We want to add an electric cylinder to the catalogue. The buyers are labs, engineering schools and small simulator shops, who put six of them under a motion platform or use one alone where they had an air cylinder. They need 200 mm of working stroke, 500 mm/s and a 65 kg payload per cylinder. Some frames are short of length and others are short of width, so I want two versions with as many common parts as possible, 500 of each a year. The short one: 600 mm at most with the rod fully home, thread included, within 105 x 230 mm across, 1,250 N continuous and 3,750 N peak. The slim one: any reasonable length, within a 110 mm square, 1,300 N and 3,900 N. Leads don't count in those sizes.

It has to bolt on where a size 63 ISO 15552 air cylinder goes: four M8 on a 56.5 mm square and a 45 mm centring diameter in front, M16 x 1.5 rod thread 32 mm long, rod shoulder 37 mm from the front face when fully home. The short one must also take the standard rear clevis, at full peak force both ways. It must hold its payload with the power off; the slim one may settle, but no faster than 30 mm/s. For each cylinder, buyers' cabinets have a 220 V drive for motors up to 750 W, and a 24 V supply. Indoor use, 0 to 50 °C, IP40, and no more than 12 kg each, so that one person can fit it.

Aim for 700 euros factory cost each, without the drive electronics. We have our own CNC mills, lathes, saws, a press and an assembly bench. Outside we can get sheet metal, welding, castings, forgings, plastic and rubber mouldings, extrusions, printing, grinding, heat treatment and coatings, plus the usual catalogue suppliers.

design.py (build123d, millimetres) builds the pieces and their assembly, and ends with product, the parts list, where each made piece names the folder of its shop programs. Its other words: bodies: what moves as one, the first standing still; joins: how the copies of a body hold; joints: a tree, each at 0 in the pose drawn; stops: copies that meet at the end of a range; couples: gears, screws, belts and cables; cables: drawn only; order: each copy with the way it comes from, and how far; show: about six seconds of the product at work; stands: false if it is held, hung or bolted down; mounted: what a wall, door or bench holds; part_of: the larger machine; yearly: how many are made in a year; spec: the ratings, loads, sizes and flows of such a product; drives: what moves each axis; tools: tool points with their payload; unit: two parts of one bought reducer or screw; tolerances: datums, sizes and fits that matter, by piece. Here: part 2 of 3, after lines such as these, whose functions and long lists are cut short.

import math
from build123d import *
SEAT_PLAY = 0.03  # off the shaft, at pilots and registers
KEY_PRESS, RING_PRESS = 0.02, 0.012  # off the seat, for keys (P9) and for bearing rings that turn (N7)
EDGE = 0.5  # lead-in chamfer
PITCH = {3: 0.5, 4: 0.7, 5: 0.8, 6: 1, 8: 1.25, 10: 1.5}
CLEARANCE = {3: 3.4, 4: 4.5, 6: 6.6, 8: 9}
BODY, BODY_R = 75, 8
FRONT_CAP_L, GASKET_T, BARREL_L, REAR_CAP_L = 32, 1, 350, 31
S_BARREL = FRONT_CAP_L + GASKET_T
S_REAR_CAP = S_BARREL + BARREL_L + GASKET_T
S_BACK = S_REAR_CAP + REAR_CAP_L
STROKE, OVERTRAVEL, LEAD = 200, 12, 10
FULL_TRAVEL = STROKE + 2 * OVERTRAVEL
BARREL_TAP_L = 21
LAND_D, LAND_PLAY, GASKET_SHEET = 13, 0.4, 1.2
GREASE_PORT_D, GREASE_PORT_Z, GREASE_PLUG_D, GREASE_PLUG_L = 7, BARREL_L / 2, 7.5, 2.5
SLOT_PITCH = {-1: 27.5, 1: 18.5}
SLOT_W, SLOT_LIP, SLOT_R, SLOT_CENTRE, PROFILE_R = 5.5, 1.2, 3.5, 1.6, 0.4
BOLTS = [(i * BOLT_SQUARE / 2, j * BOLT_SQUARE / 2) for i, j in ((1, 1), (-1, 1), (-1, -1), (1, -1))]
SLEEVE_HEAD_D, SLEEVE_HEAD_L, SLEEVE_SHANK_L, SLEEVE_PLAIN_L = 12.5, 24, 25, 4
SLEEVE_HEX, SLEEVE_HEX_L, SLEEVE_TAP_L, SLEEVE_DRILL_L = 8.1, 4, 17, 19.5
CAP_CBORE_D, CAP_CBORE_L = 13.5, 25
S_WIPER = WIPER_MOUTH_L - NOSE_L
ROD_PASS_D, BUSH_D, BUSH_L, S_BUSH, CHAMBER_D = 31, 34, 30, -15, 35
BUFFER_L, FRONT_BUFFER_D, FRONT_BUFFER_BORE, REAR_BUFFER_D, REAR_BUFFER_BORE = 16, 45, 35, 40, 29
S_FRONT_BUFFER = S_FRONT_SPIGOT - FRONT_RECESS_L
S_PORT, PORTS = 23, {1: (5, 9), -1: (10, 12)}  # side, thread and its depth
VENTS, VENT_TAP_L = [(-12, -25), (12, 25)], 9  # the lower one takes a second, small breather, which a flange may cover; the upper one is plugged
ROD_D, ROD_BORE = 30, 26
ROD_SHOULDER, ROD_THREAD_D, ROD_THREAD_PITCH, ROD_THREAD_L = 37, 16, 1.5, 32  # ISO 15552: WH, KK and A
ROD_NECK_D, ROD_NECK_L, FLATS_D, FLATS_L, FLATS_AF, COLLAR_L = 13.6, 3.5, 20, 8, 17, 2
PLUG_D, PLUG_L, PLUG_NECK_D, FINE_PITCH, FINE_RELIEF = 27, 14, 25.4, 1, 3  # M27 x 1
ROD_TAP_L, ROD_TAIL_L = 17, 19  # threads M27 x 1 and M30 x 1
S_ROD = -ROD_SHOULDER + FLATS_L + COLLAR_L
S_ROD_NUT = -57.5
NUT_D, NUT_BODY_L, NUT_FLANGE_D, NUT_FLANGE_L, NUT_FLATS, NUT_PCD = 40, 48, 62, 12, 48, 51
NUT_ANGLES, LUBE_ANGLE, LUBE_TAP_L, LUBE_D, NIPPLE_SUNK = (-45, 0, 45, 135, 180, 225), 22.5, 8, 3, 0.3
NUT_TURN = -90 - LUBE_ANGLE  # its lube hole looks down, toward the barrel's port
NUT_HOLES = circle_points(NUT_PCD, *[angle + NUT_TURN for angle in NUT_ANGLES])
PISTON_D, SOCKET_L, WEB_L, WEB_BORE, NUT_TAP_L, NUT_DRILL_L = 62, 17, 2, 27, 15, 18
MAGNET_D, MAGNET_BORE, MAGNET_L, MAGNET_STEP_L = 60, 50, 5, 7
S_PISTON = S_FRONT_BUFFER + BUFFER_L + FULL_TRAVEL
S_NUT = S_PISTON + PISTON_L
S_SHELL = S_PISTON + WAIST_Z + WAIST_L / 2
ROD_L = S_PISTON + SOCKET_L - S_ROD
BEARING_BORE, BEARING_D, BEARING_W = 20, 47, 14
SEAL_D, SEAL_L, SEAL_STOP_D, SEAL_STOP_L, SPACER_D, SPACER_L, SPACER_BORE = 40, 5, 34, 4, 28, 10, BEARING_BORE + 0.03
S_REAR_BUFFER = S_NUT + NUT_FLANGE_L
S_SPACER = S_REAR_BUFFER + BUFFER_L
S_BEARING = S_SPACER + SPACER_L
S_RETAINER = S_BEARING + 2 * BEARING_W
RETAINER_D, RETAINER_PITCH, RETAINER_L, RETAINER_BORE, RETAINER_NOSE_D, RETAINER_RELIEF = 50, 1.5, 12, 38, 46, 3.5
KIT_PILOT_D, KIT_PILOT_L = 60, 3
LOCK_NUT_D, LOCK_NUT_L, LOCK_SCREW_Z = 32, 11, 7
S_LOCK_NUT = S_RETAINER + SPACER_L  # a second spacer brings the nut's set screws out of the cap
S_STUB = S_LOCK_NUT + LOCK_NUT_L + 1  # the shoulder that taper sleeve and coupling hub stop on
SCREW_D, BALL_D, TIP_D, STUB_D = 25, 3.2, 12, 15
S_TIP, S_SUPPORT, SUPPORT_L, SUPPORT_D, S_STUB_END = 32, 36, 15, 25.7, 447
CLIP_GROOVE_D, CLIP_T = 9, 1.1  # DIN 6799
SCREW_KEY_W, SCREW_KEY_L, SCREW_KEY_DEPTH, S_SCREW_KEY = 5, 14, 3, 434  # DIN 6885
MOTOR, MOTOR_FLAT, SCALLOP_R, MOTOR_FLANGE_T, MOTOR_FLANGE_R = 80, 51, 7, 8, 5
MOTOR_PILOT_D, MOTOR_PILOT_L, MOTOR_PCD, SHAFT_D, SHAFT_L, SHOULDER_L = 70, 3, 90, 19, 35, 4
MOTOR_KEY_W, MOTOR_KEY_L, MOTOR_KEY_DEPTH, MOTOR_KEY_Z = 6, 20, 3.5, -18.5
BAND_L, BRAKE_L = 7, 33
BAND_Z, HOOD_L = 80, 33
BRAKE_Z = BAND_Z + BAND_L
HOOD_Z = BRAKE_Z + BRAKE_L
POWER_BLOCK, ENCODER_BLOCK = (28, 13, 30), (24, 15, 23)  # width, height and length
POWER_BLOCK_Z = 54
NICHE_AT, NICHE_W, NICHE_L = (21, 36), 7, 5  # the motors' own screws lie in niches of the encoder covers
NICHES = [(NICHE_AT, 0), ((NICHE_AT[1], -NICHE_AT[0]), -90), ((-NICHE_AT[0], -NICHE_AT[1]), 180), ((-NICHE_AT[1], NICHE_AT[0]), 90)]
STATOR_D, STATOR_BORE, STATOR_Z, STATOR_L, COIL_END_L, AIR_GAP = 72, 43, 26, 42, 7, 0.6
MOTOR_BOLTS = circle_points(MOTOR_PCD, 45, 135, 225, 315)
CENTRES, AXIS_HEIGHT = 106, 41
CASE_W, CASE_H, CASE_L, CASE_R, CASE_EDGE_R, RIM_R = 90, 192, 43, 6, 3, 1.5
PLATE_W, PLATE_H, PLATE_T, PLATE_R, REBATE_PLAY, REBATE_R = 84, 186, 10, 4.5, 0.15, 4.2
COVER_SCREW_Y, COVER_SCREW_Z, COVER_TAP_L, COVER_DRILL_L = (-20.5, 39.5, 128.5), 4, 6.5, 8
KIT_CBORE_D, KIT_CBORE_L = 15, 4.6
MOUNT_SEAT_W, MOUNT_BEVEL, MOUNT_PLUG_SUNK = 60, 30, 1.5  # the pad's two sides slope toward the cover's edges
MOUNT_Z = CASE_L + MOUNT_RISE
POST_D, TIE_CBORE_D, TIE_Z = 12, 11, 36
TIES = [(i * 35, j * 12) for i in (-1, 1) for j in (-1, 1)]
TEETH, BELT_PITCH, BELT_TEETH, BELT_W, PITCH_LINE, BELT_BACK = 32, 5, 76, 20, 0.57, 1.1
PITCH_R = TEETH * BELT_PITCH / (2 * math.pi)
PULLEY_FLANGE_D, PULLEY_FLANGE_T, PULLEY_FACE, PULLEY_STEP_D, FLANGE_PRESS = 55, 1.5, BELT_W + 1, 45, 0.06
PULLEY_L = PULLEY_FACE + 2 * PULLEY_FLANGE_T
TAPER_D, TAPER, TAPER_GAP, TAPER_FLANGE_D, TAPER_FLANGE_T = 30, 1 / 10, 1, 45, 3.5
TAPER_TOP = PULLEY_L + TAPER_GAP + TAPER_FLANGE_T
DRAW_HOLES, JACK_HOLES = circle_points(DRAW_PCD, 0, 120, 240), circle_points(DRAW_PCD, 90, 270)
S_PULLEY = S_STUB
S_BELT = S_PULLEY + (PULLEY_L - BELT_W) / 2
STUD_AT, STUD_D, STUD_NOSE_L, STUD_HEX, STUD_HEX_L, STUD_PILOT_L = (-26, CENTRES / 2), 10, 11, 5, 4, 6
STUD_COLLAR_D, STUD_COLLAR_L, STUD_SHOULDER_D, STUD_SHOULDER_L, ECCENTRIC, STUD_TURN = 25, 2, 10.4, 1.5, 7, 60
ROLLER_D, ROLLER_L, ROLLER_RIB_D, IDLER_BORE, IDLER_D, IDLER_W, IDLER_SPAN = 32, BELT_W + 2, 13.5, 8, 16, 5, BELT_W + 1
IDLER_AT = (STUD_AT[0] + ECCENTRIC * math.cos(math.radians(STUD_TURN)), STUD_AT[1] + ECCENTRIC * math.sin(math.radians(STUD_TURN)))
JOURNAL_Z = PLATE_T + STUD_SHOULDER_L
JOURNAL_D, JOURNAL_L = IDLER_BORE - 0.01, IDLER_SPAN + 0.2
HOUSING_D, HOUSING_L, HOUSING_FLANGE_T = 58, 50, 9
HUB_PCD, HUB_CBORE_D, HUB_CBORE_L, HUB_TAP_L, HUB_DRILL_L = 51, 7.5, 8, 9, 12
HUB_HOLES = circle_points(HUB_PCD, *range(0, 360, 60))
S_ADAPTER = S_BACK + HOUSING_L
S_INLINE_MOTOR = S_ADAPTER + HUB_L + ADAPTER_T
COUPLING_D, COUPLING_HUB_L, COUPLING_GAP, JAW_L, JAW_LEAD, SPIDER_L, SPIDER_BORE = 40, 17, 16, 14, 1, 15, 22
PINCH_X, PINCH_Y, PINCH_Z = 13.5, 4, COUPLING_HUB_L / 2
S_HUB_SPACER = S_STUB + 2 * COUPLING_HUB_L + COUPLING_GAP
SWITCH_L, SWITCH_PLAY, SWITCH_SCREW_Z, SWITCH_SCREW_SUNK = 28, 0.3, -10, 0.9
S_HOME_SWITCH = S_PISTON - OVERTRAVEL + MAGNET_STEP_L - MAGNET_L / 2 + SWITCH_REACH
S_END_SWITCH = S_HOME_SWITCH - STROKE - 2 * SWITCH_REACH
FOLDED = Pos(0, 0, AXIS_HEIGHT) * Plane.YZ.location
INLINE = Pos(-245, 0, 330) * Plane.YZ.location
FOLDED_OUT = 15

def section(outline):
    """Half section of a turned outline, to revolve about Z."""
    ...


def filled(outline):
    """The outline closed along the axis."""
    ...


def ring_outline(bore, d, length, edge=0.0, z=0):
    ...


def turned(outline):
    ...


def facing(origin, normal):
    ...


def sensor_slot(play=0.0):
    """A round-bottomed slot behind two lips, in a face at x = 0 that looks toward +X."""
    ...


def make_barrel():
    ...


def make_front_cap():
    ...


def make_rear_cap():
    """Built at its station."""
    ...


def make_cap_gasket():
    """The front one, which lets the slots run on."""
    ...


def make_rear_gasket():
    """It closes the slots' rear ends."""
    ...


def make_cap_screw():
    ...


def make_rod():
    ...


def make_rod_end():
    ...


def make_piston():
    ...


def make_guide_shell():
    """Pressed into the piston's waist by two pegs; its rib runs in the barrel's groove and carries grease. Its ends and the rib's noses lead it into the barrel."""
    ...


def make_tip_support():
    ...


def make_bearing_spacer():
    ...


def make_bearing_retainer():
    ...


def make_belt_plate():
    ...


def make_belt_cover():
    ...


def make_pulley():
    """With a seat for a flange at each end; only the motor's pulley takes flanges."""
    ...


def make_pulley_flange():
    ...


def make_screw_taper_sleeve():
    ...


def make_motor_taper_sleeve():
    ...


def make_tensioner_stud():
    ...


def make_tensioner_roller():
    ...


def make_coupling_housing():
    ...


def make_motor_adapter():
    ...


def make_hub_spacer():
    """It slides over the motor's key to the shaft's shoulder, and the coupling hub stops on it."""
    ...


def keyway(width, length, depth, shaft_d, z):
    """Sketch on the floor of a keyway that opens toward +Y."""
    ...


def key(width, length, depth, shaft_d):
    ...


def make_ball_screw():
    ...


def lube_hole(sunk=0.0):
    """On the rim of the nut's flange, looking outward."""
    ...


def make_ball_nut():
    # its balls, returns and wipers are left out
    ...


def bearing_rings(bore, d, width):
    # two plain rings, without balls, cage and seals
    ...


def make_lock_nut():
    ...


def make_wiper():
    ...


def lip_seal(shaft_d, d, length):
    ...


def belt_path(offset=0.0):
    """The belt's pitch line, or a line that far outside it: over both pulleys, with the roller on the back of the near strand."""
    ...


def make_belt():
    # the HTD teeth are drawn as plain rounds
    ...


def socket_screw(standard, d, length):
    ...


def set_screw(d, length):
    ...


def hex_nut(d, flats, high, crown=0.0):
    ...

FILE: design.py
def make_e_clip():
    with BuildPart() as part:
        with BuildSketch():
            Circle(18.5 / 2)
            Circle(CLIP_GROOVE_D / 2, mode=Mode.SUBTRACT)
            Rectangle(18.5, 0.85 * CLIP_GROOVE_D, align=(Align.MIN, Align.CENTER), mode=Mode.SUBTRACT)
        extrude(amount=CLIP_T)
    return part.part


def make_grease_nipple():
    """Headless and slotted; the ball in its funnel is left out"""
    with BuildPart() as part:
        revolve(section([(2, -6), (6, -6, EDGE), (6, 0), (4.5, 0), (2, -2)]), Axis.Z)
        Box(6, 0.8, 1.6, mode=Mode.SUBTRACT)
    return part.part


def make_grease_plug():
    return turned([(0, -GREASE_PLUG_L), (GREASE_PLUG_D, -GREASE_PLUG_L, EDGE), (GREASE_PLUG_D, 0), (GREASE_PORT_D + 3, 0), (GREASE_PORT_D + 3, 1, EDGE), (0, 1)])


def breather(d, length):
    with BuildPart() as part:
        revolve(section([(0, -length), (d, -length, EDGE), (d, 0), (0, 0)]), Axis.Z)
        with BuildSketch():
            RegularPolygon(d / 4, 6, major_radius=False)
        extrude(amount=-length / 3, mode=Mode.SUBTRACT)
    return part.part


# ---- Bought: jaw coupling
def coupling_hub(bore, key_w, key_depth):
    """Its three jaws stand on z = COUPLING_HUB_L."""
    with BuildPart() as part:
        revolve(section(ring_outline(bore, COUPLING_D, COUPLING_HUB_L, EDGE)), Axis.Z)
        for angle in (40, 160, 280):
            revolve(Rot(0, 0, angle) * section(ring_outline(SPIDER_BORE + 5, COUPLING_D - 1, JAW_L, z=COUPLING_HUB_L)), Axis.Z, 40)
        chamfer(part.edges().group_by(Axis.Z)[-1], JAW_LEAD)
        Box(key_w, bore / 2 - key_depth + key_w + 0.2, COUPLING_HUB_L, align=(Align.CENTER, Align.MIN, Align.MIN), mode=Mode.SUBTRACT)
        Box(COUPLING_D, 1.5, COUPLING_HUB_L, align=(Align.MIN, Align.CENTER, Align.MIN), mode=Mode.SUBTRACT)
        with Locations(facing((PINCH_X, 0, PINCH_Z), (0, 1, 0))):
            add(turned(filled([(9, COUPLING_D), (9, PINCH_Y), (5.5, PINCH_Y), (5.5, 0), (5, 0), (5, -COUPLING_D)])), mode=Mode.SUBTRACT)
    return part.part


def make_spider():
    with BuildPart() as part:
        revolve(section(ring_outline(SPIDER_BORE, SPIDER_BORE + 5, SPIDER_L)), Axis.Z)
        for angle in range(20, 360, 60):
            revolve(Rot(0, 0, angle) * section(ring_outline(SPIDER_BORE + 4, COUPLING_D - 1, SPIDER_L)), Axis.Z, 20)
    return part.part


# ---- Bought: servo motors; z = 0 is the flange's face, and the shaft points to -Z
def motor_outline():
    with BuildSketch() as sketch:
        Rectangle(MOTOR, MOTOR)
        with GridLocations(MOTOR_FLAT + MOTOR / 2, MOTOR_FLAT + MOTOR / 2, 2, 2):
            RectangleRounded(MOTOR / 2, MOTOR / 2, SCALLOP_R, mode=Mode.SUBTRACT)
        fillet([v for v in sketch.vertices() if max(abs(v.X), abs(v.Y)) > MOTOR / 2 - 0.01], 2)
    return sketch.sketch


def make_motor_flange():
    with BuildPart() as part:
        with BuildSketch():
            RectangleRounded(MOTOR, MOTOR, MOTOR_FLANGE_R)
            with Locations(*MOTOR_BOLTS):
                Circle(CLEARANCE[6] / 2, mode=Mode.SUBTRACT)
        extrude(amount=MOTOR_FLANGE_T)
        revolve(section(filled([(40, -MOTOR_PILOT_L), (MOTOR_PILOT_D - SEAT_PLAY, -MOTOR_PILOT_L, EDGE), (MOTOR_PILOT_D - SEAT_PLAY, 0), (54, 0), (54, 17)])), Axis.Z)
        revolve(section(filled([(32, -MOTOR_PILOT_L), (32, 2), (40, 2), (40, 3), (47, 3), (47, 17)])), Axis.Z, mode=Mode.SUBTRACT)
        # a pry notch with its pip in each side
        with Locations((MOTOR / 2, 21, 2), (-MOTOR / 2, -21, 2)):
            Box(6, 7, 4, mode=Mode.SUBTRACT)
        with Locations((MOTOR / 2 - 2, 21, 2), (2 - MOTOR / 2, -21, 2)):
            Cylinder(1.3, 3, rotation=(0, 90, 0))
    return part.part


def motor_shell(length, edge=0.3):
    with BuildPart() as part:
        extrude(motor_outline(), length)
        chamfer(part.edges().group_by(Axis.Z)[-1], edge)
        Hole(STATOR_D / 2)
    return part.part


def make_motor_shield():
    """The bright band: it carries the rear bearing."""
    with BuildPart() as part:
        extrude(motor_outline(), BAND_L)
        revolve(section(ring_outline(35, 42, 4, z=-4)), Axis.Z)
        Hole(35 / 2)
    return part.part


def niches(z):
    """One on each side of the motor, with its Y outward."""
    return [Pos(x, y, z) * Rot(0, 0, turn) for (x, y), turn in NICHES]


def make_shield_screw():
    """The head of one of the screws that hold the motor together."""
    with BuildPart() as part:
        revolve(section([(0, 0), (5.5, 0), (5.5, 3, 0.8), (0, 3)]), Axis.Z)
        with Locations((0, 0, 3)), PolarLocations(0, 2, angular_range=180):
            Box(3, 0.7, 2, mode=Mode.SUBTRACT)
    return part.part


def encoder_hood(length):
    with BuildPart() as part:
        extrude(motor_outline(), length)
        chamfer(part.edges().group_by(Axis.Z)[-1], 1.2)
        revolve(section(filled([(STATOR_D, 0), (STATOR_D, length - 3)])), Axis.Z, mode=Mode.SUBTRACT)
        with BuildSketch() as niche:
            with Locations((0, NICHE_W / 2)):
                SlotCenterToCenter(NICHE_W, NICHE_W, rotation=90)
        for place in niches(length - NICHE_L):
            extrude(place * niche.sketch, NICHE_L, mode=Mode.SUBTRACT)
        with Locations(*niches(length - NICHE_L)):
            add(make_shield_screw())
    return part.part


def make_stator():
    """Twelve teeth"""
    with BuildPart() as part:
        with BuildSketch():
            Circle(STATOR_D / 2)
            Circle(STATOR_BORE / 2, mode=Mode.SUBTRACT)
            with PolarLocations((STATOR_D + STATOR_BORE) / 4 - 1, 12):
                Rectangle(9, 7, mode=Mode.SUBTRACT)
        extrude(amount=STATOR_L)
    return part.part


def make_winding():
    with BuildPart() as part:
        with BuildSketch():
            with PolarLocations((STATOR_D + STATOR_BORE) / 4 - 1, 12):
                Rectangle(9, 7)
        extrude(amount=STATOR_L)
        for z in (-COIL_END_L, STATOR_L):
            revolve(section(ring_outline(STATOR_BORE + 2, STATOR_D - 5, COIL_END_L, 1, z)), Axis.Z)
    return part.part


def motor_rotor(band_z, hood_z):
    """Shaft, magnet drum and the encoder's code disc"""
    drum, disc = STATOR_BORE - 2 * AIR_GAP, hood_z + 8
    with BuildPart() as part:
        revolve(section([(0, -SHAFT_L), (SHAFT_D, -SHAFT_L, EDGE), (SHAFT_D, -SHOULDER_L), (20, -SHOULDER_L), (20, 17), (25, 17), (25, STATOR_Z), (drum, STATOR_Z),
                         (drum, STATOR_Z + STATOR_L), (20, STATOR_Z + STATOR_L), (20, band_z - 4), (15, band_z - 4), (15, hood_z), (9, hood_z), (9, disc), (34, disc), (34, disc + 1), (0, disc + 1)]), Axis.Z)
        extrude(keyway(MOTOR_KEY_W - KEY_PRESS, MOTOR_KEY_L, MOTOR_KEY_DEPTH, SHAFT_D, MOTOR_KEY_Z), MOTOR_KEY_W, mode=Mode.SUBTRACT)
    return part.part


def make_brake():
    """End plate, spacers and the magnet body with its armature"""
    with BuildPart() as part:
        revolve(section(ring_outline(30, 68, 3)), Axis.Z)
        revolve(section(ring_outline(22, 68, BRAKE_L - 7, z=7)), Axis.Z)
        with Locations((0, 0, 5)), PolarLocations(31, 3):
            Cylinder(2.5, 4)
    return part.part


def make_encoder():
    """The encoder's base and wall round the code disc"""
    return turned([(16, 0), (46, 0), (46, 12), (40, 12), (40, 4), (16, 4)])


def make_encoder_board():
    with BuildPart() as part:
        Cylinder(23, 1.6, align=(Align.CENTER, Align.CENTER, Align.MIN))
        with Locations((0, 0, 1.6)):
            Box(10, 10, 2.4)
            with Locations((0, 15)):
                Box(16, 5, 9, align=(Align.CENTER, Align.CENTER, Align.MIN))
        with Locations((0, 14, -1)):
            Box(6, 6, 2)
    return part.part


def connector_block(width, high, length):
    """Stands on y = 0; its lead leaves toward -Z."""
    with BuildPart() as part:
        with BuildSketch(Plane.XZ):
            RectangleRounded(width, length, 2)
        extrude(amount=-high)
        chamfer(part.edges().group_by(Axis.Y)[-1], 1.8)
        with BuildSketch(Plane.XZ):
            RectangleRounded(width + 2, length + 2, 2.5)
        extrude(amount=-2.5)
        with Locations(facing((0, high / 2 + 1, -length / 2), (0, 0, -1))):
            Cylinder(4.5, 8)
        # a screw in a niche on each side
        with Locations(*[(side * (width / 2 - 2), high, -length / 2 + 9) for side in (-1, 1)]):
            Box(5.5, high, 5.5, mode=Mode.SUBTRACT)
        with Locations(*[facing((side * (width / 2 - 2.3), high / 2, -length / 2 + 9), (0, 1, 0)) for side in (-1, 1)]):
            Cylinder(2, 3)
    return part.part


# ---- Bought: switches and plugs
def make_slot_switch():
    """Lies in a slot of the +X side, flush with x = 0; its screw lifts it against the slot's lips."""
    with BuildPart() as part:
        extrude(sensor_slot(SWITCH_PLAY), SWITCH_L / 2, both=True)
        with Locations(facing((0, 0, SWITCH_SCREW_Z), (1, 0, 0))):
            Hole(3 / 2)
    return part.part


def lead_plug(width, high, length, poles):
    """A keyed plug that lies on y = 0; its lead enters at z = 0."""
    with BuildPart() as part:
        with BuildSketch():
            RectangleRounded(width, high, 1, align=(Align.CENTER, Align.MIN))
        extrude(amount=length)
        with Locations((0, high, 0.6 * length)):
            Box(0.3 * width, 4, 0.6 * length)
        with Locations((0, high / 2, length)), GridLocations(width / (poles[0] + 0.3), high / (poles[1] + 0.3), *poles):
            Box(2.6, 2.6, 12, mode=Mode.SUBTRACT)
    return part.part


def make_sensor_plug():
    return turned([(0, 0), (5, 0), (6, 10), (9, 12), (9, 26), (10, 26), (10, 34), (8, 34), (8, 40), (6, 40), (6, 34), (0, 34)])


def make_cable_tie():
    """Round the power lead, which runs along Z, and the brake lead above it."""
    with BuildPart() as part:
        with BuildSketch():
            with Locations((0, 1.25)):
                SlotOverall(11, 8.5, rotation=90)
                SlotOverall(9, 6.5, rotation=90, mode=Mode.SUBTRACT)
            with Locations((-5, 2)):
                Rectangle(3, 4)
        extrude(amount=1.5, both=True)
    return part.part


# ---- Places
BUILDS = (FOLDED, INLINE)
BARRELS = (FOLDED * Pos(0, 0, S_BARREL), INLINE * Pos(0, 0, S_BARREL + BARREL_L) * Rot(0, 180, 0))
FRONTS = (FOLDED, INLINE * Rot(0, 0, 180))
RODS = (FOLDED * Pos(0, 0, -FOLDED_OUT), INLINE)
ROD_ENDS = (RODS[0], RODS[1] * Rot(0, 0, 45))
NUTS = [place * Pos(0, 0, S_NUT) * Rot(0, 0, NUT_TURN) for place in RODS]
MOTORS = (FOLDED * Pos(0, CENTRES, S_BACK) * Rot(0, 180, 0), INLINE * Pos(0, 0, S_INLINE_MOTOR))
# The motor's pulley is turned so that it meets the belt's teeth.
MOTOR_PHASE = math.degrees((-CENTRES % (belt_path().length / BELT_TEETH)) / PITCH_R)
PULLEYS = (FOLDED * Pos(0, 0, S_PULLEY) * Rot(0, 0, 90), FOLDED * Pos(0, CENTRES, S_PULLEY) * Rot(0, 0, 90 + MOTOR_PHASE))
ROTORS = (MOTORS[0] * Rot(0, 0, -MOTOR_PHASE), MOTORS[1])
IDLER = FOLDED * Pos(*IDLER_AT, S_BACK + JOURNAL_Z)
HUBS = (INLINE * Pos(0, 0, S_STUB), INLINE * Pos(0, 0, S_HUB_SPACER) * Rot(0, 180, 0))
FLIP = Rot(180, 0, 0)
SWITCHES = [build * Pos(BODY / 2, way * SLOT_PITCH[side] / 2, s) for build, side in zip(BUILDS, (1, -1)) for way, s in ((1, S_HOME_SWITCH), (-1, S_END_SWITCH))]
# The leads hang down behind the belt case and behind the inline motor, and end in plugs
HANG = Rot(90, 0, 0) * Rot(0, 0, -90)
POWER_PLUGS = (FOLDED * Pos(47, 20, 440) * HANG, MOTORS[1] * Pos(44, 0, 42) * HANG)
ENCODER_PLUGS = (FOLDED * Pos(46, 20, 425) * HANG, MOTORS[1] * Pos(44, 0, 60) * HANG)
TIE_AT, TIE_WAY = (27, 163, 422), (22, 0, 19)
BRAKE_PLUGS = (FOLDED * Pos(50, 20, 452) * HANG, MOTORS[1] * Pos(47, 0, 90) * HANG)
SENSOR_PLUGS = [FOLDED * Pos(x, 5 - AXIS_HEIGHT, 384) for x in (62, 51)] + [INLINE * Pos(48, y, 410) for y in (14, -14)]

if __name__ == "__main__":
    barrel, front_cap, rear_cap, cap_screw = make_barrel(), make_front_cap(), make_rear_cap(), make_cap_screw()
    front_gasket, rear_gasket, grease_plug = make_cap_gasket(), make_rear_gasket(), make_grease_plug()
    rod, rod_end, piston, guide_shell, tip_support = make_rod(), make_rod_end(), make_piston(), make_guide_shell(), make_tip_support()
    spacer, retainer, pulley, pulley_flange = make_bearing_spacer(), make_bearing_retainer(), make_pulley(), make_pulley_flange()
    ball_screw, ball_nut, lock_nut, e_clip, wiper, nipple = make_ball_screw(), make_ball_nut(), make_lock_nut(), make_e_clip(), make_wiper(), make_grease_nipple()
    bush = turned(ring_outline(ROD_D, BUSH_D, BUSH_L, EDGE))
    front_buffer, rear_buffer = [turned(ring_outline(bore, d - 0.1, BUFFER_L, EDGE)) for bore, d in ((FRONT_BUFFER_BORE, FRONT_BUFFER_D), (REAR_BUFFER_BORE, REAR_BUFFER_D))]
    magnet, screw_seal, shaft_seal = turned(ring_outline(MAGNET_BORE, MAGNET_D, MAGNET_L, EDGE)), lip_seal(SPACER_D, SEAL_D, SEAL_L), lip_seal(20, 32, 5)
    fixed_inner, fixed_outer = bearing_rings(BEARING_BORE, BEARING_D, BEARING_W)
    idler_inner, idler_outer = bearing_rings(IDLER_BORE, IDLER_D, IDLER_W)
    front_inner, front_outer = bearing_rings(20, 47, 14)
    rear_inner, rear_outer = bearing_rings(15, 35, 11)
    motor_flange, shield, stator, winding, encoder, encoder_board = make_motor_flange(), make_motor_shield(), make_stator(), make_winding(), make_encoder(), make_encoder_board()
    motor_frame, encoder_cover, rotor = motor_shell(BAND_Z - MOTOR_FLANGE_T), encoder_hood(HOOD_L), motor_rotor(BAND_Z, HOOD_Z)
    brake_housing, brake, brake_disc = motor_shell(BRAKE_L), make_brake(), turned(ring_outline(15, 54, 3.6))
    power_block, encoder_block = connector_block(*POWER_BLOCK), connector_block(*ENCODER_BLOCK)
    slot_switch, sensor_plug = make_slot_switch(), make_sensor_plug()
    power_plug, encoder_plug, brake_plug = lead_plug(12, 12, 24, (2, 2)), lead_plug(16, 15, 24, (3, 3)), lead_plug(10, 6, 22, (2, 1))
    screw_key, motor_key = key(SCREW_KEY_W, SCREW_KEY_L, SCREW_KEY_DEPTH, STUB_D), key(MOTOR_KEY_W, MOTOR_KEY_L, MOTOR_KEY_DEPTH, SHAFT_D)
    nut_screw, motor_screw, kit_screw = socket_screw("ISO7380", 6, 25), socket_screw("ISO4762", 6, 18), socket_screw("ISO7380", 8, 20)
    cover_screw, draw_screw, adapter_screw, pinch_screw = socket_screw("ISO7380", 3, 8), socket_screw("ISO7380", 4, 12), socket_screw("ISO4762", 4, 25), socket_screw("ISO4762", 5, 12)
    port_plug, vent_plug, mount_plug, lock_screw, switch_screw = set_screw(5, 6), set_screw(6, 6), set_screw(8, 8), set_screw(4, 6), set_screw(3, 4)
    side_breather, face_breather, rod_nut, tie_screw = breather(10, 8), breather(6, 6), hex_nut(ROD_THREAD_D, 24, 8), socket_screw("ISO4762", 6, 35)
    encoder_block_z = HOOD_Z + HOOD_L - ENCODER_BLOCK[2] / 2 - 2

    assembly = Compound(children=[
        *[place * barrel for place in BARRELS],  # Barrel
        *[place * front_cap for place in FRONTS],  # Front cap
        *[place * rear_cap for place in BUILDS],  # Rear cap
        *[place * Pos(0, 0, S_BARREL - (GASKET_T + GASKET_SHEET) / 2) * front_gasket for place in FRONTS],  # Cap gasket
        *[place * Pos(0, 0, S_REAR_CAP - (GASKET_T + GASKET_SHEET) / 2) * rear_gasket for place in BUILDS],  # Rear gasket
        *[place * Pos(x, y, s) * turn * cap_screw for place in BUILDS for s, turn in ((CAP_CBORE_L, FLIP), (S_BACK - CAP_CBORE_L, Rot())) for x, y in BOLTS],  # Cap screw
        *[place * Pos(0, 0, S_BUSH) * bush for place in BUILDS],  # Rod bush
        *[place * Pos(0, 0, S_WIPER) * wiper for place in BUILDS],  # Rod wiper
        *[place * Pos(0, 0, S_FRONT_BUFFER) * front_buffer for place in BUILDS],  # Front buffer
        *[place * Pos(0, 0, S_REAR_BUFFER) * rear_buffer for place in BUILDS],  # Rear buffer
        *[place * facing((0, BODY / 2 - 0.3, S_PORT), (0, 1, 0)) * port_plug for place in FRONTS],  # Air port plug
        *[place * facing((0, 0.3 - BODY / 2, S_PORT), (0, -1, 0)) * side_breather for place in FRONTS],  # Side breather
        *[place * Pos(*VENTS[0], 1) * FLIP * face_breather for place in BUILDS],  # Breather
        *[place * Pos(*VENTS[1], 0) * FLIP * vent_plug for place in BUILDS],  # Vent plug
        *[place * lube_hole(NIPPLE_SUNK) * nipple for place in NUTS],  # Grease nipple
        *[place * facing((0, -BODY / 2, GREASE_PORT_Z), (0, -1, 0)) * grease_plug for place in BARRELS],  # Grease port plug
        *[place * Pos(0, 0, S_SPACER + SEAL_STOP_L + SEAL_L) * FLIP * screw_seal for place in BUILDS],  # Screw lip seal
        *[place * Pos(0, 0, S_BEARING + k * BEARING_W) * fixed_outer for place in BUILDS for k in (0, 1)],  # Fixed bearing outer ring
        *[place * Pos(0, 0, S_BEARING + k * BEARING_W) * fixed_inner for place in BUILDS for k in (0, 1)],  # Fixed bearing inner ring
        *[place * Pos(0, 0, S_RETAINER) * retainer for place in BUILDS],  # Bearing retainer
        *[place * ball_screw for place in BUILDS],  # Ball screw
        *[place * Pos(0, 0, s) * spacer for place in BUILDS for s in (S_SPACER, S_RETAINER)],  # Bearing spacer
        *[place * Pos(0, 0, S_LOCK_NUT) * lock_nut for place in BUILDS],  # Shaft lock nut
        *[place * facing((side * LOCK_NUT_D / 2, 0, S_LOCK_NUT + LOCK_SCREW_Z), (side, 0, 0)) * lock_screw for place in BUILDS for side in (-1, 1)],  # Lock nut set screw
        *[place * Pos(0, 0, S_SCREW_KEY) * screw_key for place in BUILDS],  # Screw key
        *[place * Pos(0, 0, S_SUPPORT + 0.1) * tip_support for place in BUILDS],  # Tip support
        *[place * Pos(0, 0, S_SUPPORT - CLIP_T) * e_clip for place in BUILDS],  # Tip circlip
        *[place * ball_nut for place in NUTS],  # Ball nut
        *[place * Pos(x, y, S_NUT + NUT_FLANGE_L) * nut_screw for place in RODS for x, y in NUT_HOLES],  # Ball nut screw
        *[place * Pos(0, 0, S_PISTON) * piston for place in RODS],  # Piston
        *[place * Pos(0, 0, S_SHELL) * Rot(0, 0, turn) * guide_shell for place in RODS for turn in (0, 180)],  # Guide shell
        *[place * Pos(0, 0, S_PISTON + MAGNET_STEP_L - MAGNET_L) * magnet for place in RODS],  # Magnet ring
        *[place * Pos(0, 0, S_ROD) * rod for place in RODS],  # Rod
        *[place * Pos(0, 0, -ROD_SHOULDER) * rod_end for place in ROD_ENDS],  # Rod end
        *[place * Pos(0, 0, S_ROD_NUT) * rod_nut for place in RODS],  # Rod nut
        *[place * slot_switch for place in SWITCHES],  # Limit switch
        *[place * facing((-SWITCH_SCREW_SUNK, 0, SWITCH_SCREW_Z), (1, 0, 0)) * switch_screw for place in SWITCHES],  # Switch set screw

        FOLDED * Pos(0, 0, S_BACK) * make_belt_plate(),  # Belt plate-1
        FOLDED * Pos(0, 0, S_BACK) * make_belt_cover(),  # Belt cover-1
        *[FOLDED * facing((side * (CASE_W / 2 - 0.02), y, S_BACK + COVER_SCREW_Z), (side, 0, 0)) * cover_screw for side in (-1, 1) for y in COVER_SCREW_Y],  # Cover screw
        *[FOLDED * Pos(x, y, S_BACK + TIE_Z) * tie_screw for x, y in TIES],  # Cover tie screw
        *[FOLDED * Pos(x, y, S_BACK + MOUNT_Z - MOUNT_PLUG_SUNK) * mount_plug for x, y in BOLTS],  # Mounting thread plug
        *[place * Pos(x, y, S_BACK + t - KIT_CBORE_L) * kit_screw for place, t in zip(BUILDS, (PLATE_T, HOUSING_FLANGE_T)) for x, y in BOLTS],  # Kit screw
        *[place * pulley for place in PULLEYS],  # Pulley
        *[PULLEYS[1] * Pos(0, 0, z) * turn * pulley_flange for z, turn in ((PULLEY_FLANGE_T, FLIP), (PULLEY_L - PULLEY_FLANGE_T, Rot()))],  # Pulley flange
        PULLEYS[0] * make_screw_taper_sleeve(),  # Screw taper sleeve-1
        PULLEYS[1] * make_motor_taper_sleeve(),  # Motor taper sleeve-1
        *[place * Pos(x, y, TAPER_TOP) * draw_screw for place in PULLEYS for x, y in DRAW_HOLES],  # Draw screw
        FOLDED * Pos(0, 0, S_BELT) * make_belt(),  # Toothed belt-1
        FOLDED * Pos(*STUD_AT, S_BACK) * Rot(0, 0, STUD_TURN) * make_tensioner_stud(),  # Tensioner stud-1
        FOLDED * Pos(*STUD_AT, S_BACK) * FLIP * Rot(0, 0, 30) * hex_nut(STUD_D, 16, 6, 4),  # Tensioner nut-1
        IDLER * Pos(0, 0, (IDLER_SPAN - ROLLER_L) / 2) * make_tensioner_roller(),  # Tensioner roller-1
        *[IDLER * Pos(0, 0, z) * idler_inner for z in (0, IDLER_SPAN - IDLER_W)],  # Roller bearing inner ring
        *[IDLER * Pos(0, 0, z) * idler_outer for z in (0, IDLER_SPAN - IDLER_W)],  # Roller bearing outer ring
        IDLER * Pos(0, 0, JOURNAL_L) * socket_screw("ISO7380", 5, 8),  # Roller screw-1

        INLINE * Pos(0, 0, S_BACK) * make_coupling_housing(),  # Coupling housing-1
        INLINE * Pos(0, 0, S_ADAPTER) * make_motor_adapter(),  # Motor adapter-1
        *[INLINE * Pos(x, y, S_INLINE_MOTOR - HUB_CBORE_L) * adapter_screw for x, y in HUB_HOLES],  # Adapter screw
        HUBS[0] * coupling_hub(STUB_D, SCREW_KEY_W, SCREW_KEY_DEPTH),  # Screw coupling hub-1
        HUBS[1] * coupling_hub(SHAFT_D, MOTOR_KEY_W, MOTOR_KEY_DEPTH),  # Motor coupling hub-1
        HUBS[0] * Pos(0, 0, COUPLING_HUB_L) * make_spider(),  # Coupling spider-1
        INLINE * Pos(0, 0, S_HUB_SPACER) * Rot(0, 0, 90) * make_hub_spacer(),  # Hub spacer-1
        *[place * facing((PINCH_X, PINCH_Y, PINCH_Z), (0, 1, 0)) * pinch_screw for place in HUBS],  # Hub clamp screw

        *[place * motor_flange for place in MOTORS],  # Motor flange
        *[place * Pos(0, 0, MOTOR_FLANGE_T) * motor_frame for place in MOTORS],  # Motor frame
        *[place * Pos(0, 0, BAND_Z) * shield for place in MOTORS],  # Motor bearing shield
        *[place * Pos(0, 0, BRAKE_Z) * brake_housing for place in MOTORS],  # Brake housing

        *[place * Pos(0, 0, BRAKE_Z) * brake for place in MOTORS],  # Holding brake
        *[place * Pos(0, 0, BRAKE_Z + 3.2) * brake_disc for place in ROTORS],  # Brake disc
        *[place * Pos(0, 0, HOOD_Z) * encoder_cover for place in MOTORS],  # Encoder cover
        *[place * Pos(0, 0, STATOR_Z) * stator for place in MOTORS],  # Motor stator
        *[place * Pos(0, 0, STATOR_Z) * winding for place in MOTORS],  # Motor winding
        *[place * rotor for place in ROTORS],  # Motor rotor
        *[place * Pos(0, 0, 3) * front_outer for place in MOTORS],  # Motor front bearing outer ring
        *[place * Pos(0, 0, 3) * front_inner for place in MOTORS],  # Motor front bearing inner ring
        *[place * Pos(0, 0, BAND_Z - 4) * rear_outer for place in MOTORS],  # Motor rear bearing outer ring
        *[place * Pos(0, 0, BAND_Z - 4) * rear_inner for place in MOTORS],  # Motor rear bearing inner ring
        *[place * Pos(0, 0, -MOTOR_PILOT_L) * shaft_seal for place in MOTORS],  # Motor shaft seal
        *[place * Pos(0, 0, HOOD_Z) * encoder for place in MOTORS],  # Encoder
        *[place * Pos(0, 0, HOOD_Z + 12) * encoder_board for place in MOTORS],  # Encoder board
        *[place * Pos(0, MOTOR / 2, POWER_BLOCK_Z + POWER_BLOCK[2] / 2) * power_block for place in MOTORS],  # Power connector
        *[place * Pos(0, MOTOR / 2, encoder_block_z) * encoder_block for place in MOTORS],  # Encoder connector
        *[place * Pos(0, 0, MOTOR_KEY_Z) * motor_key for place in ROTORS],  # Motor key
        *[place * Pos(x, y, MOTOR_FLANGE_T) * motor_screw for place in MOTORS for x, y in MOTOR_BOLTS],  # Motor screw
        *[place * power_plug for place in POWER_PLUGS],  # Power plug
        *[place * encoder_plug for place in ENCODER_PLUGS],  # Encoder plug
        *[place * brake_plug for place in BRAKE_PLUGS],  # Brake plug
        FOLDED * Plane(TIE_AT, x_dir=(TIE_WAY[2], 0, -TIE_WAY[0]), z_dir=TIE_WAY).location * make_cable_tie(),  # Cable tie-1
        *[place * sensor_plug for place in SENSOR_PLUGS],  # Switch plug
    ])


# ---- The product
def point(place, x=0, y=0, z=0):
    return [round(v, 2) for v in (place * Pos(x, y, z)).position]


def lead(place, d, *points):
    """A cable through points of a build, each with the way to its neighbours."""
    spots = [Vector(point(place, *p)) for p in points]
    ways = [(spots[min(k + 1, len(spots) - 1)] - spots[max(k - 1, 0)]).normalized() for k in range(len(spots))]
    return {"d": d, "finish": "black rubber", "through": [["frame", list(spot), [round(v, 3) for v in way]] for spot, way in zip(spots, ways)]}


def thread(male, d, pitch, start, end):
    return {"male": male, "d": d, "pitch": pitch, "from": list(start), "to": list(end)}


def made(folder, material, finish, **more):
    return {"folder": folder, "material": material, "finish": finish, **more}


def bought(name, finish, material, grams, **more):
    return {"bought": name, "finish": finish, "material": material, "grams": grams, **more}


def copies(name, count, build):
    """The copies of a piece that belong to build 1 (folded) or 2 (inline), which has count of them."""
    return [f"{name}-{count * (build - 1) + k + 1}" for k in range(count)]


def put(names, way=None, travel=40, **more):
    return {"put": [names] if isinstance(names, str) else names, **({"from": way, "travel": travel} if way else {}), **more}


FRONT, REAR, NEAR, FAR, UP, DOWN = [-1, 0, 0], [1, 0, 0], [0, -1, 0], [0, 1, 0], [0, 0, 1], [0, 0, -1]
NAMES = {1: "folded", 2: "inline"}
TRAVEL = {n: [-out, FULL_TRAVEL - out] for n, out in ((1, FOLDED_OUT), (2, 0))}  # from buffer to buffer
SILVER, BLACK = "aluminium", "#1d1d1f paint"
SERVO = "AC servo motor, 80 frame, 750 W 220 V 2.39 N m 3000 rpm, 17-bit multi-turn absolute encoder, 24 V brake 3.2 N m"
BALL_SCREW = "ball screw 25 x 10 with flanged nut SFS2510, 60 long, with its lube hole, ends machined"
FIXED_BEARING = "sealed angular contact ball bearing 7204 B 2RS, 20 x 47 x 14, for pairing"


def motor_fixed(n):
    return [f"{name}-{n}" for name in ("Motor frame", "Encoder cover", "Power connector", "Encoder connector", "Brake housing", "Holding brake", "Motor flange", "Motor bearing shield",
                                       "Motor stator", "Motor winding", "Motor front bearing outer ring", "Motor rear bearing outer ring", "Motor shaft seal", "Encoder", "Encoder board")]


def motor_turning(n):
    return [f"{name}-{n}" for name in ("Motor rotor", "Brake disc", "Motor front bearing inner ring", "Motor rear bearing inner ring")]


def rod_body(n):
    return [f"{name}-{n}" for name in ("Rod", "Rod end", "Rod nut", "Piston", "Ball nut", "Grease nipple", "Magnet ring")] + copies("Guide shell", 2, n) + copies("Ball nut screw", 6, n)


def screw_body(n):
    # the tip support is free to turn on the screw's tip, and is counted with the screw
    return [f"{name}-{n}" for name in ("Ball screw", "Shaft lock nut", "Screw key", "Tip support", "Tip circlip")] + [
        copy for name in ("Bearing spacer", "Fixed bearing inner ring", "Lock nut set screw") for copy in copies(name, 2, n)]


def cylinder_joins(n):
    return [[f"Rod bush-{n}", f"Front cap-{n}", "press"], [f"Screw lip seal-{n}", f"Rear cap-{n}", "press"], [f"Front buffer-{n}", f"Front cap-{n}", "glue"],
            [f"Rear buffer-{n}", f"Rear cap-{n}", "glue"], [f"Magnet ring-{n}", f"Piston-{n}", "glue"], [f"Screw key-{n}", f"Ball screw-{n}", "press"], [f"Motor key-{n}", motor_turning(n)[0], "press"],
            [f"Grease port plug-{n}", f"Barrel-{n}", "press"], *[[shell, f"Piston-{n}", "press"] for shell in copies("Guide shell", 2, n)],
            [f"Rod-{n}", f"Piston-{n}", "glue"], [f"Rod end-{n}", f"Rod-{n}", "glue"], [f"Bearing retainer-{n}", f"Rear cap-{n}", "glue"]]  # three fine threads, set with locking compound


def cylinder_steps(n):
    outer, inner = copies("Fixed bearing outer ring", 2, n), copies("Fixed bearing inner ring", 2, n)
    shells, spacers, lock_screws, cap_screws = copies("Guide shell", 2, n), copies("Bearing spacer", 2, n), copies("Lock nut set screw", 2, n), copies("Cap screw", 8, n)
    top, bottom = (UP, DOWN) if n == 1 else (DOWN, UP)
    return [
        put(f"Rear cap-{n}"), put(f"Screw lip seal-{n}", REAR, 60), put([outer[0], inner[0]], REAR, 60), put([outer[1], inner[1]], REAR, 60),
        put(f"Bearing retainer-{n}", REAR), put(f"Rear buffer-{n}", FRONT), put(f"Rear gasket-{n}", FRONT),
        {"group": f"{NAMES[n]} screw and rod", "steps": [
            put([f"Ball screw-{n}", f"Ball nut-{n}"]), put(f"Grease nipple-{n}", DOWN, 10), put(f"Piston-{n}", FRONT, 330), put(copies("Ball nut screw", 6, n), REAR), put(f"Magnet ring-{n}", FRONT, 260),
            put(shells[0], UP), put(shells[1], DOWN), put(f"Tip support-{n}", FRONT), put(f"Tip circlip-{n}", NEAR), put(f"Rod-{n}", FRONT, 270),
            put(f"Rod end-{n}", FRONT), put(spacers[0], REAR, 100)]},
        put(f"@{NAMES[n]} screw and rod", FRONT, 110), put(spacers[1], REAR, 60), put(f"Shaft lock nut-{n}", REAR, 60), put(lock_screws[0], NEAR, 10), put(lock_screws[1], FAR, 10),
        put(f"Barrel-{n}", FRONT, 490), put(cap_screws[4:], REAR, 60), put(f"Grease port plug-{n}", DOWN, 10),
        put(f"Cap gasket-{n}", FRONT, 130),
        {"group": f"{NAMES[n]} front cap", "steps": [
            put(f"Front cap-{n}"), put(f"Rod bush-{n}", REAR, 70), put(f"Front buffer-{n}", REAR), put(f"Rod wiper-{n}", FRONT), put(f"Air port plug-{n}", top),
            put(f"Side breather-{n}", bottom), put([f"Breather-{n}", f"Vent plug-{n}"], FRONT)]},
        put(f"@{NAMES[n]} front cap", FRONT, 140), put(cap_screws[:4], FRONT, 60),
        put(copies("Limit switch", 2, n), FRONT, 290), put(copies("Switch set screw", 2, n), FAR, 10), put(f"Rod nut-{n}", FRONT), put(f"Screw key-{n}", UP, 10)]


def motor_group(n, *more):
    return {"group": f"{NAMES[n]} motor", "steps": [put(motor_fixed(n) + motor_turning(n)), put(f"Motor key-{n}", [round(v, 3) for v in Plane(ROTORS[n - 1]).y_dir], 10), *more]}


def pulley_steps(n, sleeve, *more):
    """The sleeve lies loose in its pulley and slides on to the shaft's shoulder; only then are its screws put in and drawn."""
    return [{"group": f"pulley {n}", "steps": [put(f"Pulley-{n}"), *more, put(sleeve, REAR)]}, put(f"@pulley {n}", REAR), put(copies("Draw screw", 3, n), REAR)]


def seat(d, z, fit, position=None, centre=(0, 0)):
    """A close diameter about an axis along Z."""
    return {"at": [centre[0] + d / 2, centre[1], z], "size": fit, "ra": 0.8, **({"position": position} if position else {})}


def on_axis(d, z, fit):
    """The same for a bore or taper that a keyway or slit opens."""
    return {**seat(0, z, fit), "d": round(d, 2)}


def gauged(z, fit):
    """The taper of pulley or sleeve, by its diameter at that height."""
    return on_axis(TAPER_D - TAPER * (PULLEY_L - z), z, fit)


def limits(face, register, *features):
    """A piece's two datums, and its close sizes."""
    return {"general": "ISO 2768-mK", "datums": [list(face), list(register)], "features": list(features)}


def switch_lead(place, x, y, start, *rest):
    """Along its slot toward the barrel's rear end, and out to its plug."""
    return lead(place, 2.5, (x - 2.4, y, start + SWITCH_L / 2), (x - 2.4, y, start + SWITCH_L), (x - 2.4, y, 302), (x - 2.4, y, 308), (x + 2, y, 328), *rest)


product = {
    "name": "Servo electric cylinder with ball screw, size 63, stroke 200: folded and inline build",
    "yearly": 500,  # of each build
    "part_of": "six-axis motion platform",
    "stands": False,
    "mounted": ["Front cap-1", "Front cap-2"],  # by the four M8 and the centring diameter of ISO 15552: on a flange, or as a leg in a trunnion flange; the folded build also takes a rear clevis
    # Every screw is set with medium thread lock; plugs, nipples and breathers with thread sealant.
    "pieces": {
        "Barrel": made("barrel", "aluminium 6063-T6", SILVER, threads=[thread(False, 8, PITCH[8], (x, y, a), (x, y, b)) for x, y in BOLTS for a, b in ((-GASKET_T, BARREL_TAP_L), (BARREL_L + GASKET_T, BARREL_L - BARREL_TAP_L))]),
        "Front cap": made("front_cap", "aluminium 6061-T6", SILVER),
        "Rear cap": made("rear_cap", "aluminium 6061-T6", SILVER, threads=[thread(False, RETAINER_D, RETAINER_PITCH, (0, 0, S_BACK + KIT_PILOT_L), (0, 0, S_RETAINER + RETAINER_RELIEF))]),
        "Cap gasket": made("cap_gasket", "rubber NBR", "black rubber"),  # 50 Shore A
        "Rear gasket": made("rear_gasket", "rubber NBR", "black rubber"),
        "Cap screw": made("cap_screw", "bolt steel 23MnB4", "zinc steel", threads=[thread(True, 8, PITCH[8], (0, 0, -SLEEVE_PLAIN_L), (0, 0, -SLEEVE_SHANK_L)),
                                                                                    thread(False, 8, PITCH[8], (0, 0, SLEEVE_HEAD_L - SLEEVE_HEX_L), (0, 0, SLEEVE_HEAD_L - SLEEVE_TAP_L))]),
        "Rod": made("rod", "stainless steel 304", "stainless steel", threads=[thread(False, PLUG_D, FINE_PITCH, (0, 0, 0), (0, 0, ROD_TAP_L)), thread(True, ROD_D, FINE_PITCH, (0, 0, ROD_L), (0, 0, ROD_L - ROD_TAIL_L))]),
        "Rod end": made("rod_end", "steel C45", "zinc steel", threads=[thread(True, ROD_THREAD_D, ROD_THREAD_PITCH, (0, 0, -ROD_THREAD_L), (0, 0, -ROD_NECK_L)),
                                                                      thread(True, PLUG_D, FINE_PITCH, (0, 0, FLATS_L + COLLAR_L + FINE_RELIEF), (0, 0, FLATS_L + COLLAR_L + PLUG_L))]),
        "Piston": made("piston", "aluminium 6061-T6", SILVER, threads=[thread(False, ROD_D, FINE_PITCH, (0, 0, 0), (0, 0, SOCKET_L - FINE_RELIEF))]),
        "Guide shell": made("guide_shell", "acetal (POM)", "#efe9d8 plastic"),
        "Tip support": made("tip_support", "acetal (POM)", "#efe9d8 plastic"),
        "Bearing spacer": made("bearing_spacer", "steel C45", "steel"),
        "Bearing retainer": made("bearing_retainer", "steel C45", "blackened steel", threads=[thread(True, RETAINER_D, RETAINER_PITCH, (0, 0, 2), (0, 0, RETAINER_L))]),
        "Belt plate": made("belt_plate", "aluminium 6061-T6", SILVER),
        "Belt cover": made("belt_cover", "aluminium A356", "#a3a3a1 paint"),
        "Pulley": made("pulley", "aluminium 6061-T6", SILVER),
        "Pulley flange": made("pulley_flange", "aluminium 6061-T6", SILVER),
        "Screw taper sleeve": made("screw_taper_sleeve", "stainless steel 303", "stainless steel"),
        "Motor taper sleeve": made("motor_taper_sleeve", "stainless steel 303", "stainless steel"),
        "Tensioner stud": made("tensioner_stud", "steel C45", "zinc steel"),
        "Tensioner roller": made("tensioner_roller", "stainless steel 303", "stainless steel"),
        "Coupling housing": made("coupling_housing", "aluminium 6061-T6", SILVER),
        "Motor adapter": made("motor_adapter", "aluminium 6061-T6", SILVER),
        "Hub spacer": made("hub_spacer", "aluminium 6061-T6", SILVER),

        "Ball screw": bought(BALL_SCREW, "steel", "steel", 1330, threads=[thread(True, BEARING_BORE, FINE_PITCH, (0, 0, S_LOCK_NUT - 2), (0, 0, S_STUB))]),
        "Ball nut": bought(BALL_SCREW, "steel", "steel", 470, threads=[thread(False, 6, PITCH[6], point(lube_hole()), point(lube_hole(LUBE_TAP_L)))]),
        "Fixed bearing outer ring": bought(FIXED_BEARING, "steel", "steel", 75),
        "Fixed bearing inner ring": bought(FIXED_BEARING, "steel", "steel", 35),
        "Shaft lock nut": bought("slotted lock nut M20 x 1, 32 x 11, with set screws on brass pads", "blackened steel", "steel", 38, threads=[
            thread(False, BEARING_BORE, FINE_PITCH, (0, 0, 0), (0, 0, LOCK_NUT_L)),
            *[thread(False, 4, PITCH[4], (side * LOCK_NUT_D / 2, 0, LOCK_SCREW_Z), (side * BEARING_BORE / 2, 0, LOCK_SCREW_Z)) for side in (-1, 1)]]),
        "Lock nut set screw": {"bought": "ISO4026 M4x6"},
        "Screw key": bought("parallel key DIN 6885 A 5 x 5 x 14", "steel", "steel", 3),
        "Motor key": bought("parallel key DIN 6885 A 6 x 6 x 20", "steel", "steel", 6),
        "Tip circlip": {"bought": "DIN6799 9"},
        "Rod bush": bought("PTFE-lined bronze plain bush 30 x 34 x 30", "bronze", "bronze", 48),
        "Rod wiper": bought("polyurethane rod wiper seal 30 x 40 x 5", "#3a3a3c rubber", "rubber", 3),
        "Screw lip seal": bought("NBR shaft lip seal 28 x 40 x 5", "black rubber", "rubber NBR", 6),
        "Front buffer": bought("polyurethane buffer ring 35 x 45 x 16, 90 Shore A", "#d9a520 rubber", "rubber", 12),
        "Rear buffer": bought("polyurethane buffer ring 29 x 40 x 16, 90 Shore A", "#d9a520 rubber", "rubber", 11),
        "Magnet ring": bought("bonded magnet ring 50 x 60 x 5", "#3b3430 plastic", "ferrite", 16),
        "Breather": bought("sintered bronze breather plug M6", "bronze", "bronze", 1, threads=[thread(True, 6, PITCH[6], (0, 0, 0), (0, 0, -6))]),
        "Side breather": bought("flush breather plug M10 with sintered filter", "blackened steel", "steel", 3, threads=[thread(True, 10, PITCH[10], (0, 0, 0), (0, 0, -8))]),
        "Grease nipple": bought("flush funnel grease nipple M6, slotted", "brass", "brass", 1, threads=[thread(True, 6, PITCH[6], (0, 0, 0), (0, 0, -6))]),
        "Grease port plug": bought("push-in rubber blanking plug for a 7 hole", "#b9b9b7 rubber", "rubber NBR", 0.3),
        "Air port plug": {"bought": "ISO4026 M5x6", "finish": "blackened steel"},
        "Vent plug": {"bought": "ISO4026 M6x6", "finish": "stainless steel"},
        "Ball nut screw": {"bought": "ISO7380 M6x25"},  # the low heads leave the rear buffer room to give
        "Rod nut": {"bought": "ISO4035 M16x1.5", "finish": "zinc steel"},  # it runs free until it locks the platform's rod eye
        "Limit switch": bought("magnetic T-slot limit switch, PNP, 10 to 30 V, 100 mA", "black plastic", "PA6", 4, threads=[thread(False, 3, PITCH[3], (0, 0, SWITCH_SCREW_Z), (SWITCH_PLAY - SLOT_CENTRE - SLOT_R, 0, SWITCH_SCREW_Z))]),
        "Switch set screw": {"bought": "ISO4026 M3x4"},
        "Cover screw": {"bought": "ISO7380 M3x8", "finish": "stainless steel"},
        "Cover tie screw": {"bought": "ISO4762 M6x35"},
        "Mounting thread plug": {"bought": "ISO4026 M8x8"},  # they close the case until a clevis is fitted
        "Kit screw": {"bought": "ISO7380 M8x20"},
        "Draw screw": {"bought": "ISO7380 M4x12"},
        "Toothed belt": bought("toothed belt HTD 380-5M-20, polychloroprene", "black rubber", "rubber CR", 29),
        "Tensioner nut": bought("low nylon-insert lock nut M10, 16 across flats, 10 high", "zinc steel", "steel", 11, threads=[thread(False, STUD_D, PITCH[10], (0, 0, 0), (0, 0, 10))]),
        "Roller bearing inner ring": {"bought": "BEARING 688"},
        "Roller bearing outer ring": {"bought": "BEARING 688"},
        "Roller screw": {"bought": "ISO7380 M5x8"},
        "Adapter screw": {"bought": "ISO4762 M4x25"},
        "Screw coupling hub": bought("compact jaw coupling 40 x 50, clamp hub with sunk M5 screw, bore 15 with keyway", SILVER, "aluminium", 62, threads=[thread(False, 5, PITCH[5], (PINCH_X, -0.75, PINCH_Z), (PINCH_X, -13, PINCH_Z))]),
        "Motor coupling hub": bought("compact jaw coupling 40 x 50, clamp hub with sunk M5 screw, bore 19 with keyway", SILVER, "aluminium", 56, threads=[thread(False, 5, PITCH[5], (PINCH_X, -0.75, PINCH_Z), (PINCH_X, -13, PINCH_Z))]),
        "Coupling spider": bought("jaw coupling spider 40, 98 Shore A, 17 N m", "#c0281e rubber", "rubber", 6),
        "Hub clamp screw": {"bought": "ISO4762 M5x12"},
        "Motor screw": {"bought": "ISO4762 M6x18", "finish": "stainless steel"},

        "Motor flange": bought(SERVO, SILVER, "aluminium", 150),
        "Motor frame": bought(SERVO, BLACK, "aluminium", 300),
        "Motor bearing shield": bought(SERVO, SILVER, "aluminium", 95),
        "Brake housing": bought(SERVO, BLACK, "aluminium", 135),
        "Holding brake": bought(SERVO, "blackened steel", "steel", 520),
        "Brake disc": bought(SERVO, "#6b5a45 plastic", "friction lining", 25),
        "Encoder cover": bought(SERVO, BLACK, "aluminium", 130),
        "Motor stator": bought(SERVO, "steel", "steel", 600),
        "Motor winding": bought(SERVO, "copper", "copper", 390),
        "Motor rotor": bought(SERVO, "steel", "steel", 720),
        "Motor front bearing outer ring": bought(SERVO, "steel", "steel", 72),
        "Motor front bearing inner ring": bought(SERVO, "steel", "steel", 34),
        "Motor rear bearing outer ring": bought(SERVO, "steel", "steel", 30),
        "Motor rear bearing inner ring": bought(SERVO, "steel", "steel", 15),
        "Motor shaft seal": bought(SERVO, "black rubber", "rubber NBR", 4),
        "Encoder": bought(SERVO, "black plastic", "PBT-GF30", 25),
        "Encoder board": bought(SERVO, "#1f7a3a plastic", "FR4", 10),
        "Power connector": bought(SERVO, "#1d1d1f plastic", "PA6", 20),
        "Encoder connector": bought(SERVO, "#1d1d1f plastic", "PA6", 15),
        "Power plug": bought("keyed 4-pin motor power plug, 250 V 15 A", "#e8e4d8 plastic", "PA6", 6),
        "Encoder plug": bought("keyed 9-pin encoder plug", "#e8e4d8 plastic", "PA6", 8),
        "Brake plug": bought("keyed 2-pin brake plug, 24 V 3 A", "#e8e4d8 plastic", "PA6", 3),
        "Cable tie": bought("cable tie 3 x 100", "black plastic", "PA6", 0.3),
        "Switch plug": bought("keyed 3-pin sensor plug M8", "black plastic", "PA6", 6),
    },
    "bodies": {
        "frame": ["Barrel-1", "Barrel-2"],
        "folded rod": rod_body(1),
        "folded screw": [*screw_body(1), "Pulley-1", "Screw taper sleeve-1", *copies("Draw screw", 3, 1)],
        "folded rotor": [*motor_turning(1), "Motor key-1", "Pulley-2", *copies("Pulley flange", 2, 1), "Motor taper sleeve-1", *copies("Draw screw", 3, 2)],
        "tensioner roller": ["Tensioner roller-1", *copies("Roller bearing outer ring", 2, 1)],
        "inline rod": rod_body(2),
        "inline screw": [*screw_body(2), *motor_turning(2), "Motor key-2", "Screw coupling hub-1", "Motor coupling hub-1", "Coupling spider-1", "Hub spacer-1", *copies("Hub clamp screw", 2, 1)],
    },
    "joins": [
        *cylinder_joins(1), *cylinder_joins(2),
        *[[flange, "Pulley-2", "press"] for flange in copies("Pulley flange", 2, 1)],
        ["Screw taper sleeve-1", "Ball screw-1", "press"], ["Motor taper sleeve-1", "Motor rotor-1", "press"],  # by the pulleys' cones, which close the slit sleeves
        *[[ring, "Tensioner roller-1", "press"] for ring in copies("Roller bearing outer ring", 2, 1)],
        ["Screw coupling hub-1", "Ball screw-2", "clamp"], ["Motor coupling hub-1", "Motor rotor-2", "clamp"],
    ],
    "joints": [
        {"name": "folded rod", "type": "slide", "on": "frame", "moves": "folded rod", "at": point(FOLDED), "axis": FRONT, "range": TRAVEL[1]},
        {"name": "folded screw", "type": "hinge", "on": "frame", "moves": "folded screw", "at": point(FOLDED, z=S_BEARING + BEARING_W), "axis": REAR},
        {"name": "folded rotor", "type": "hinge", "on": "frame", "moves": "folded rotor", "at": point(MOTORS[0], z=STATOR_Z), "axis": REAR},
        {"name": "tensioner roller", "type": "hinge", "on": "frame", "moves": "tensioner roller", "at": point(IDLER, z=IDLER_SPAN / 2), "axis": REAR},
        {"name": "inline rod", "type": "slide", "on": "frame", "moves": "inline rod", "at": point(INLINE), "axis": FRONT, "range": TRAVEL[2]},
        {"name": "inline screw", "type": "hinge", "on": "frame", "moves": "inline screw", "at": point(INLINE, z=S_BEARING + BEARING_W), "axis": REAR},
    ],
    "stops": [{"joint": f"{name} rod", "at": at, "between": [f"{piece}-{n}", f"{end} buffer-{n}"]}
              for n, name in NAMES.items() for at, piece, end in zip(TRAVEL[n], ("Ball nut", "Piston"), ("Rear", "Front"))],
    "couples": [
        *[{"follows": f"{name} screw", "drive": f"{name} rod", "ratio": 360 / LEAD, "between": [f"Ball screw-{n}", f"Ball nut-{n}"], "unit": True} for n, name in NAMES.items()],
        {"follows": "folded rotor", "drive": "folded screw", "between": ["Pulley-2", "Pulley-1"], "belt": "Toothed belt-1"},
        {"follows": "tensioner roller", "drive": "folded screw", "between": ["Tensioner roller-1", "Pulley-1"], "belt": "Toothed belt-1", "crossed": True},
    ],
    # Thrust is 2 pi x 0.9 x 2.39 N m / 10 mm less the friction of guides and belt, and three times that at the peak.
    # The screw runs back under load. Each motor's brake holds 3.5 times the payload.
    "drives": [
        {"joint": "folded rod", "by": ["Motor stator-1", "Motor rotor-1"], "rated": 1250, "peak": 3750, "speed": 500, "brake": True},
        {"joint": "inline rod", "by": ["Motor stator-2", "Motor rotor-2"], "rated": 1300, "peak": 3900, "speed": 500, "brake": True},
    ],
    "tools": [{"on": f"Rod end-{n}", "at": point(place, z=-ROD_SHOULDER - ROD_THREAD_L / 2), "payload_kg": 65} for n, place in zip(NAMES, RODS)],
    # Each build has its own servo drive in a cabinet, behind breaker, filter and contactor, and the drive guards the motor against overload.
    # The two-channel stop ramps the motor down, drops the brake and removes torque. A limit switch stops the axis at peak torque.
    # On loss of mains or of the 24 V, springs close the brake.
    # 220 V, three phases and earth, 4.2 A rated and 13 A peak, from the drive: power plug, 6.5 mm lead, power connector, winding.
    # The earth core ends on the motor's frame; the motor screws and the kit screws bond kit and cylinder to it.
    # 5 V 0.2 A and the serial position, from the drive: encoder plug, 5.5 mm shielded lead, encoder connector, encoder board.
    # 24 V 0.5 A from the drive's brake output: brake plug, 2.5 mm lead, holding brake.
    # 24 V 0.1 A from the drive's limit inputs: two M8 plugs, 2.5 mm leads, limit switches. The piston's magnet trips them through the wall; the rear one is also home.
    "cables": [
        lead(FOLDED, 6.5, (0, 153.5, 365), (0, 153.5, 372), (3, 156, 390), (16, 161.5, 412), TIE_AT, (38, 162, 431), (54, 143, 440), (56, 90, 440), (53, 32, 440), (53, 20, 440)),
        lead(FOLDED, 5.5, (0, 154.5, 291), (0, 155, 298), (3, 157, 315), (13, 163, 340), (26, 163.5, 367), (44, 158, 396), (55, 143, 417), (57, 95, 425), (53.5, 32, 425), (53.5, 20, 425)),
        lead(FOLDED, 2.5, (-6, 146, 317), (-6, 151, 318), (-4, 163, 325), (4, 171, 342), (10, 174, 365), (15, 170.5, 400), (TIE_AT[0], TIE_AT[1] + 4.5, TIE_AT[2]), (40, 166, 434), (57, 147, 448), (57, 95, 452), (53, 32, 452), (53, 20, 452)),
        lead(MOTORS[1], 6.5, (0, 47.5, 50), (0, 48.5, 42), (-2, 59, 20), (-2, 73, -2), (6, 90, -16), (26, 98, -7), (44, 84, 21), (51, 52, 39), (50, 14, 42), (50, 0, 42)),
        lead(MOTORS[1], 5.5, (0, 48.5, 124), (-2, 50, 117), (-10, 60, 95), (-15, 70, 56), (-9, 83, 29), (6, 101, 10), (28, 112, 12), (47, 97, 35), (53, 60, 54), (51.5, 14, 60), (51.5, 0, 60)),
        lead(MOTORS[1], 2.5, (12, 40, 103), (12, 46, 103), (17, 57, 101), (31, 63, 97), (45, 52, 93), (50, 28, 90), (50, 12, 90), (50, 0, 90)),
        switch_lead(FOLDED, BODY / 2, SLOT_PITCH[1] / 2, S_HOME_SWITCH, (52, -6, 345), (61, -30, 362), (62, -36, 376), (62, -36, 384)),
        switch_lead(FOLDED, BODY / 2, -SLOT_PITCH[1] / 2, S_END_SWITCH, (46, -18, 345), (51, -33, 362), (51, -36, 376), (51, -36, 384)),
        switch_lead(INLINE, BODY / 2, SLOT_PITCH[-1] / 2, S_HOME_SWITCH, (46, 14, 360), (48, 14, 400), (48, 14, 410)),
        switch_lead(INLINE, BODY / 2, -SLOT_PITCH[-1] / 2, S_END_SWITCH, (46, -14, 360), (48, -14, 400), (48, -14, 410)),
    ],
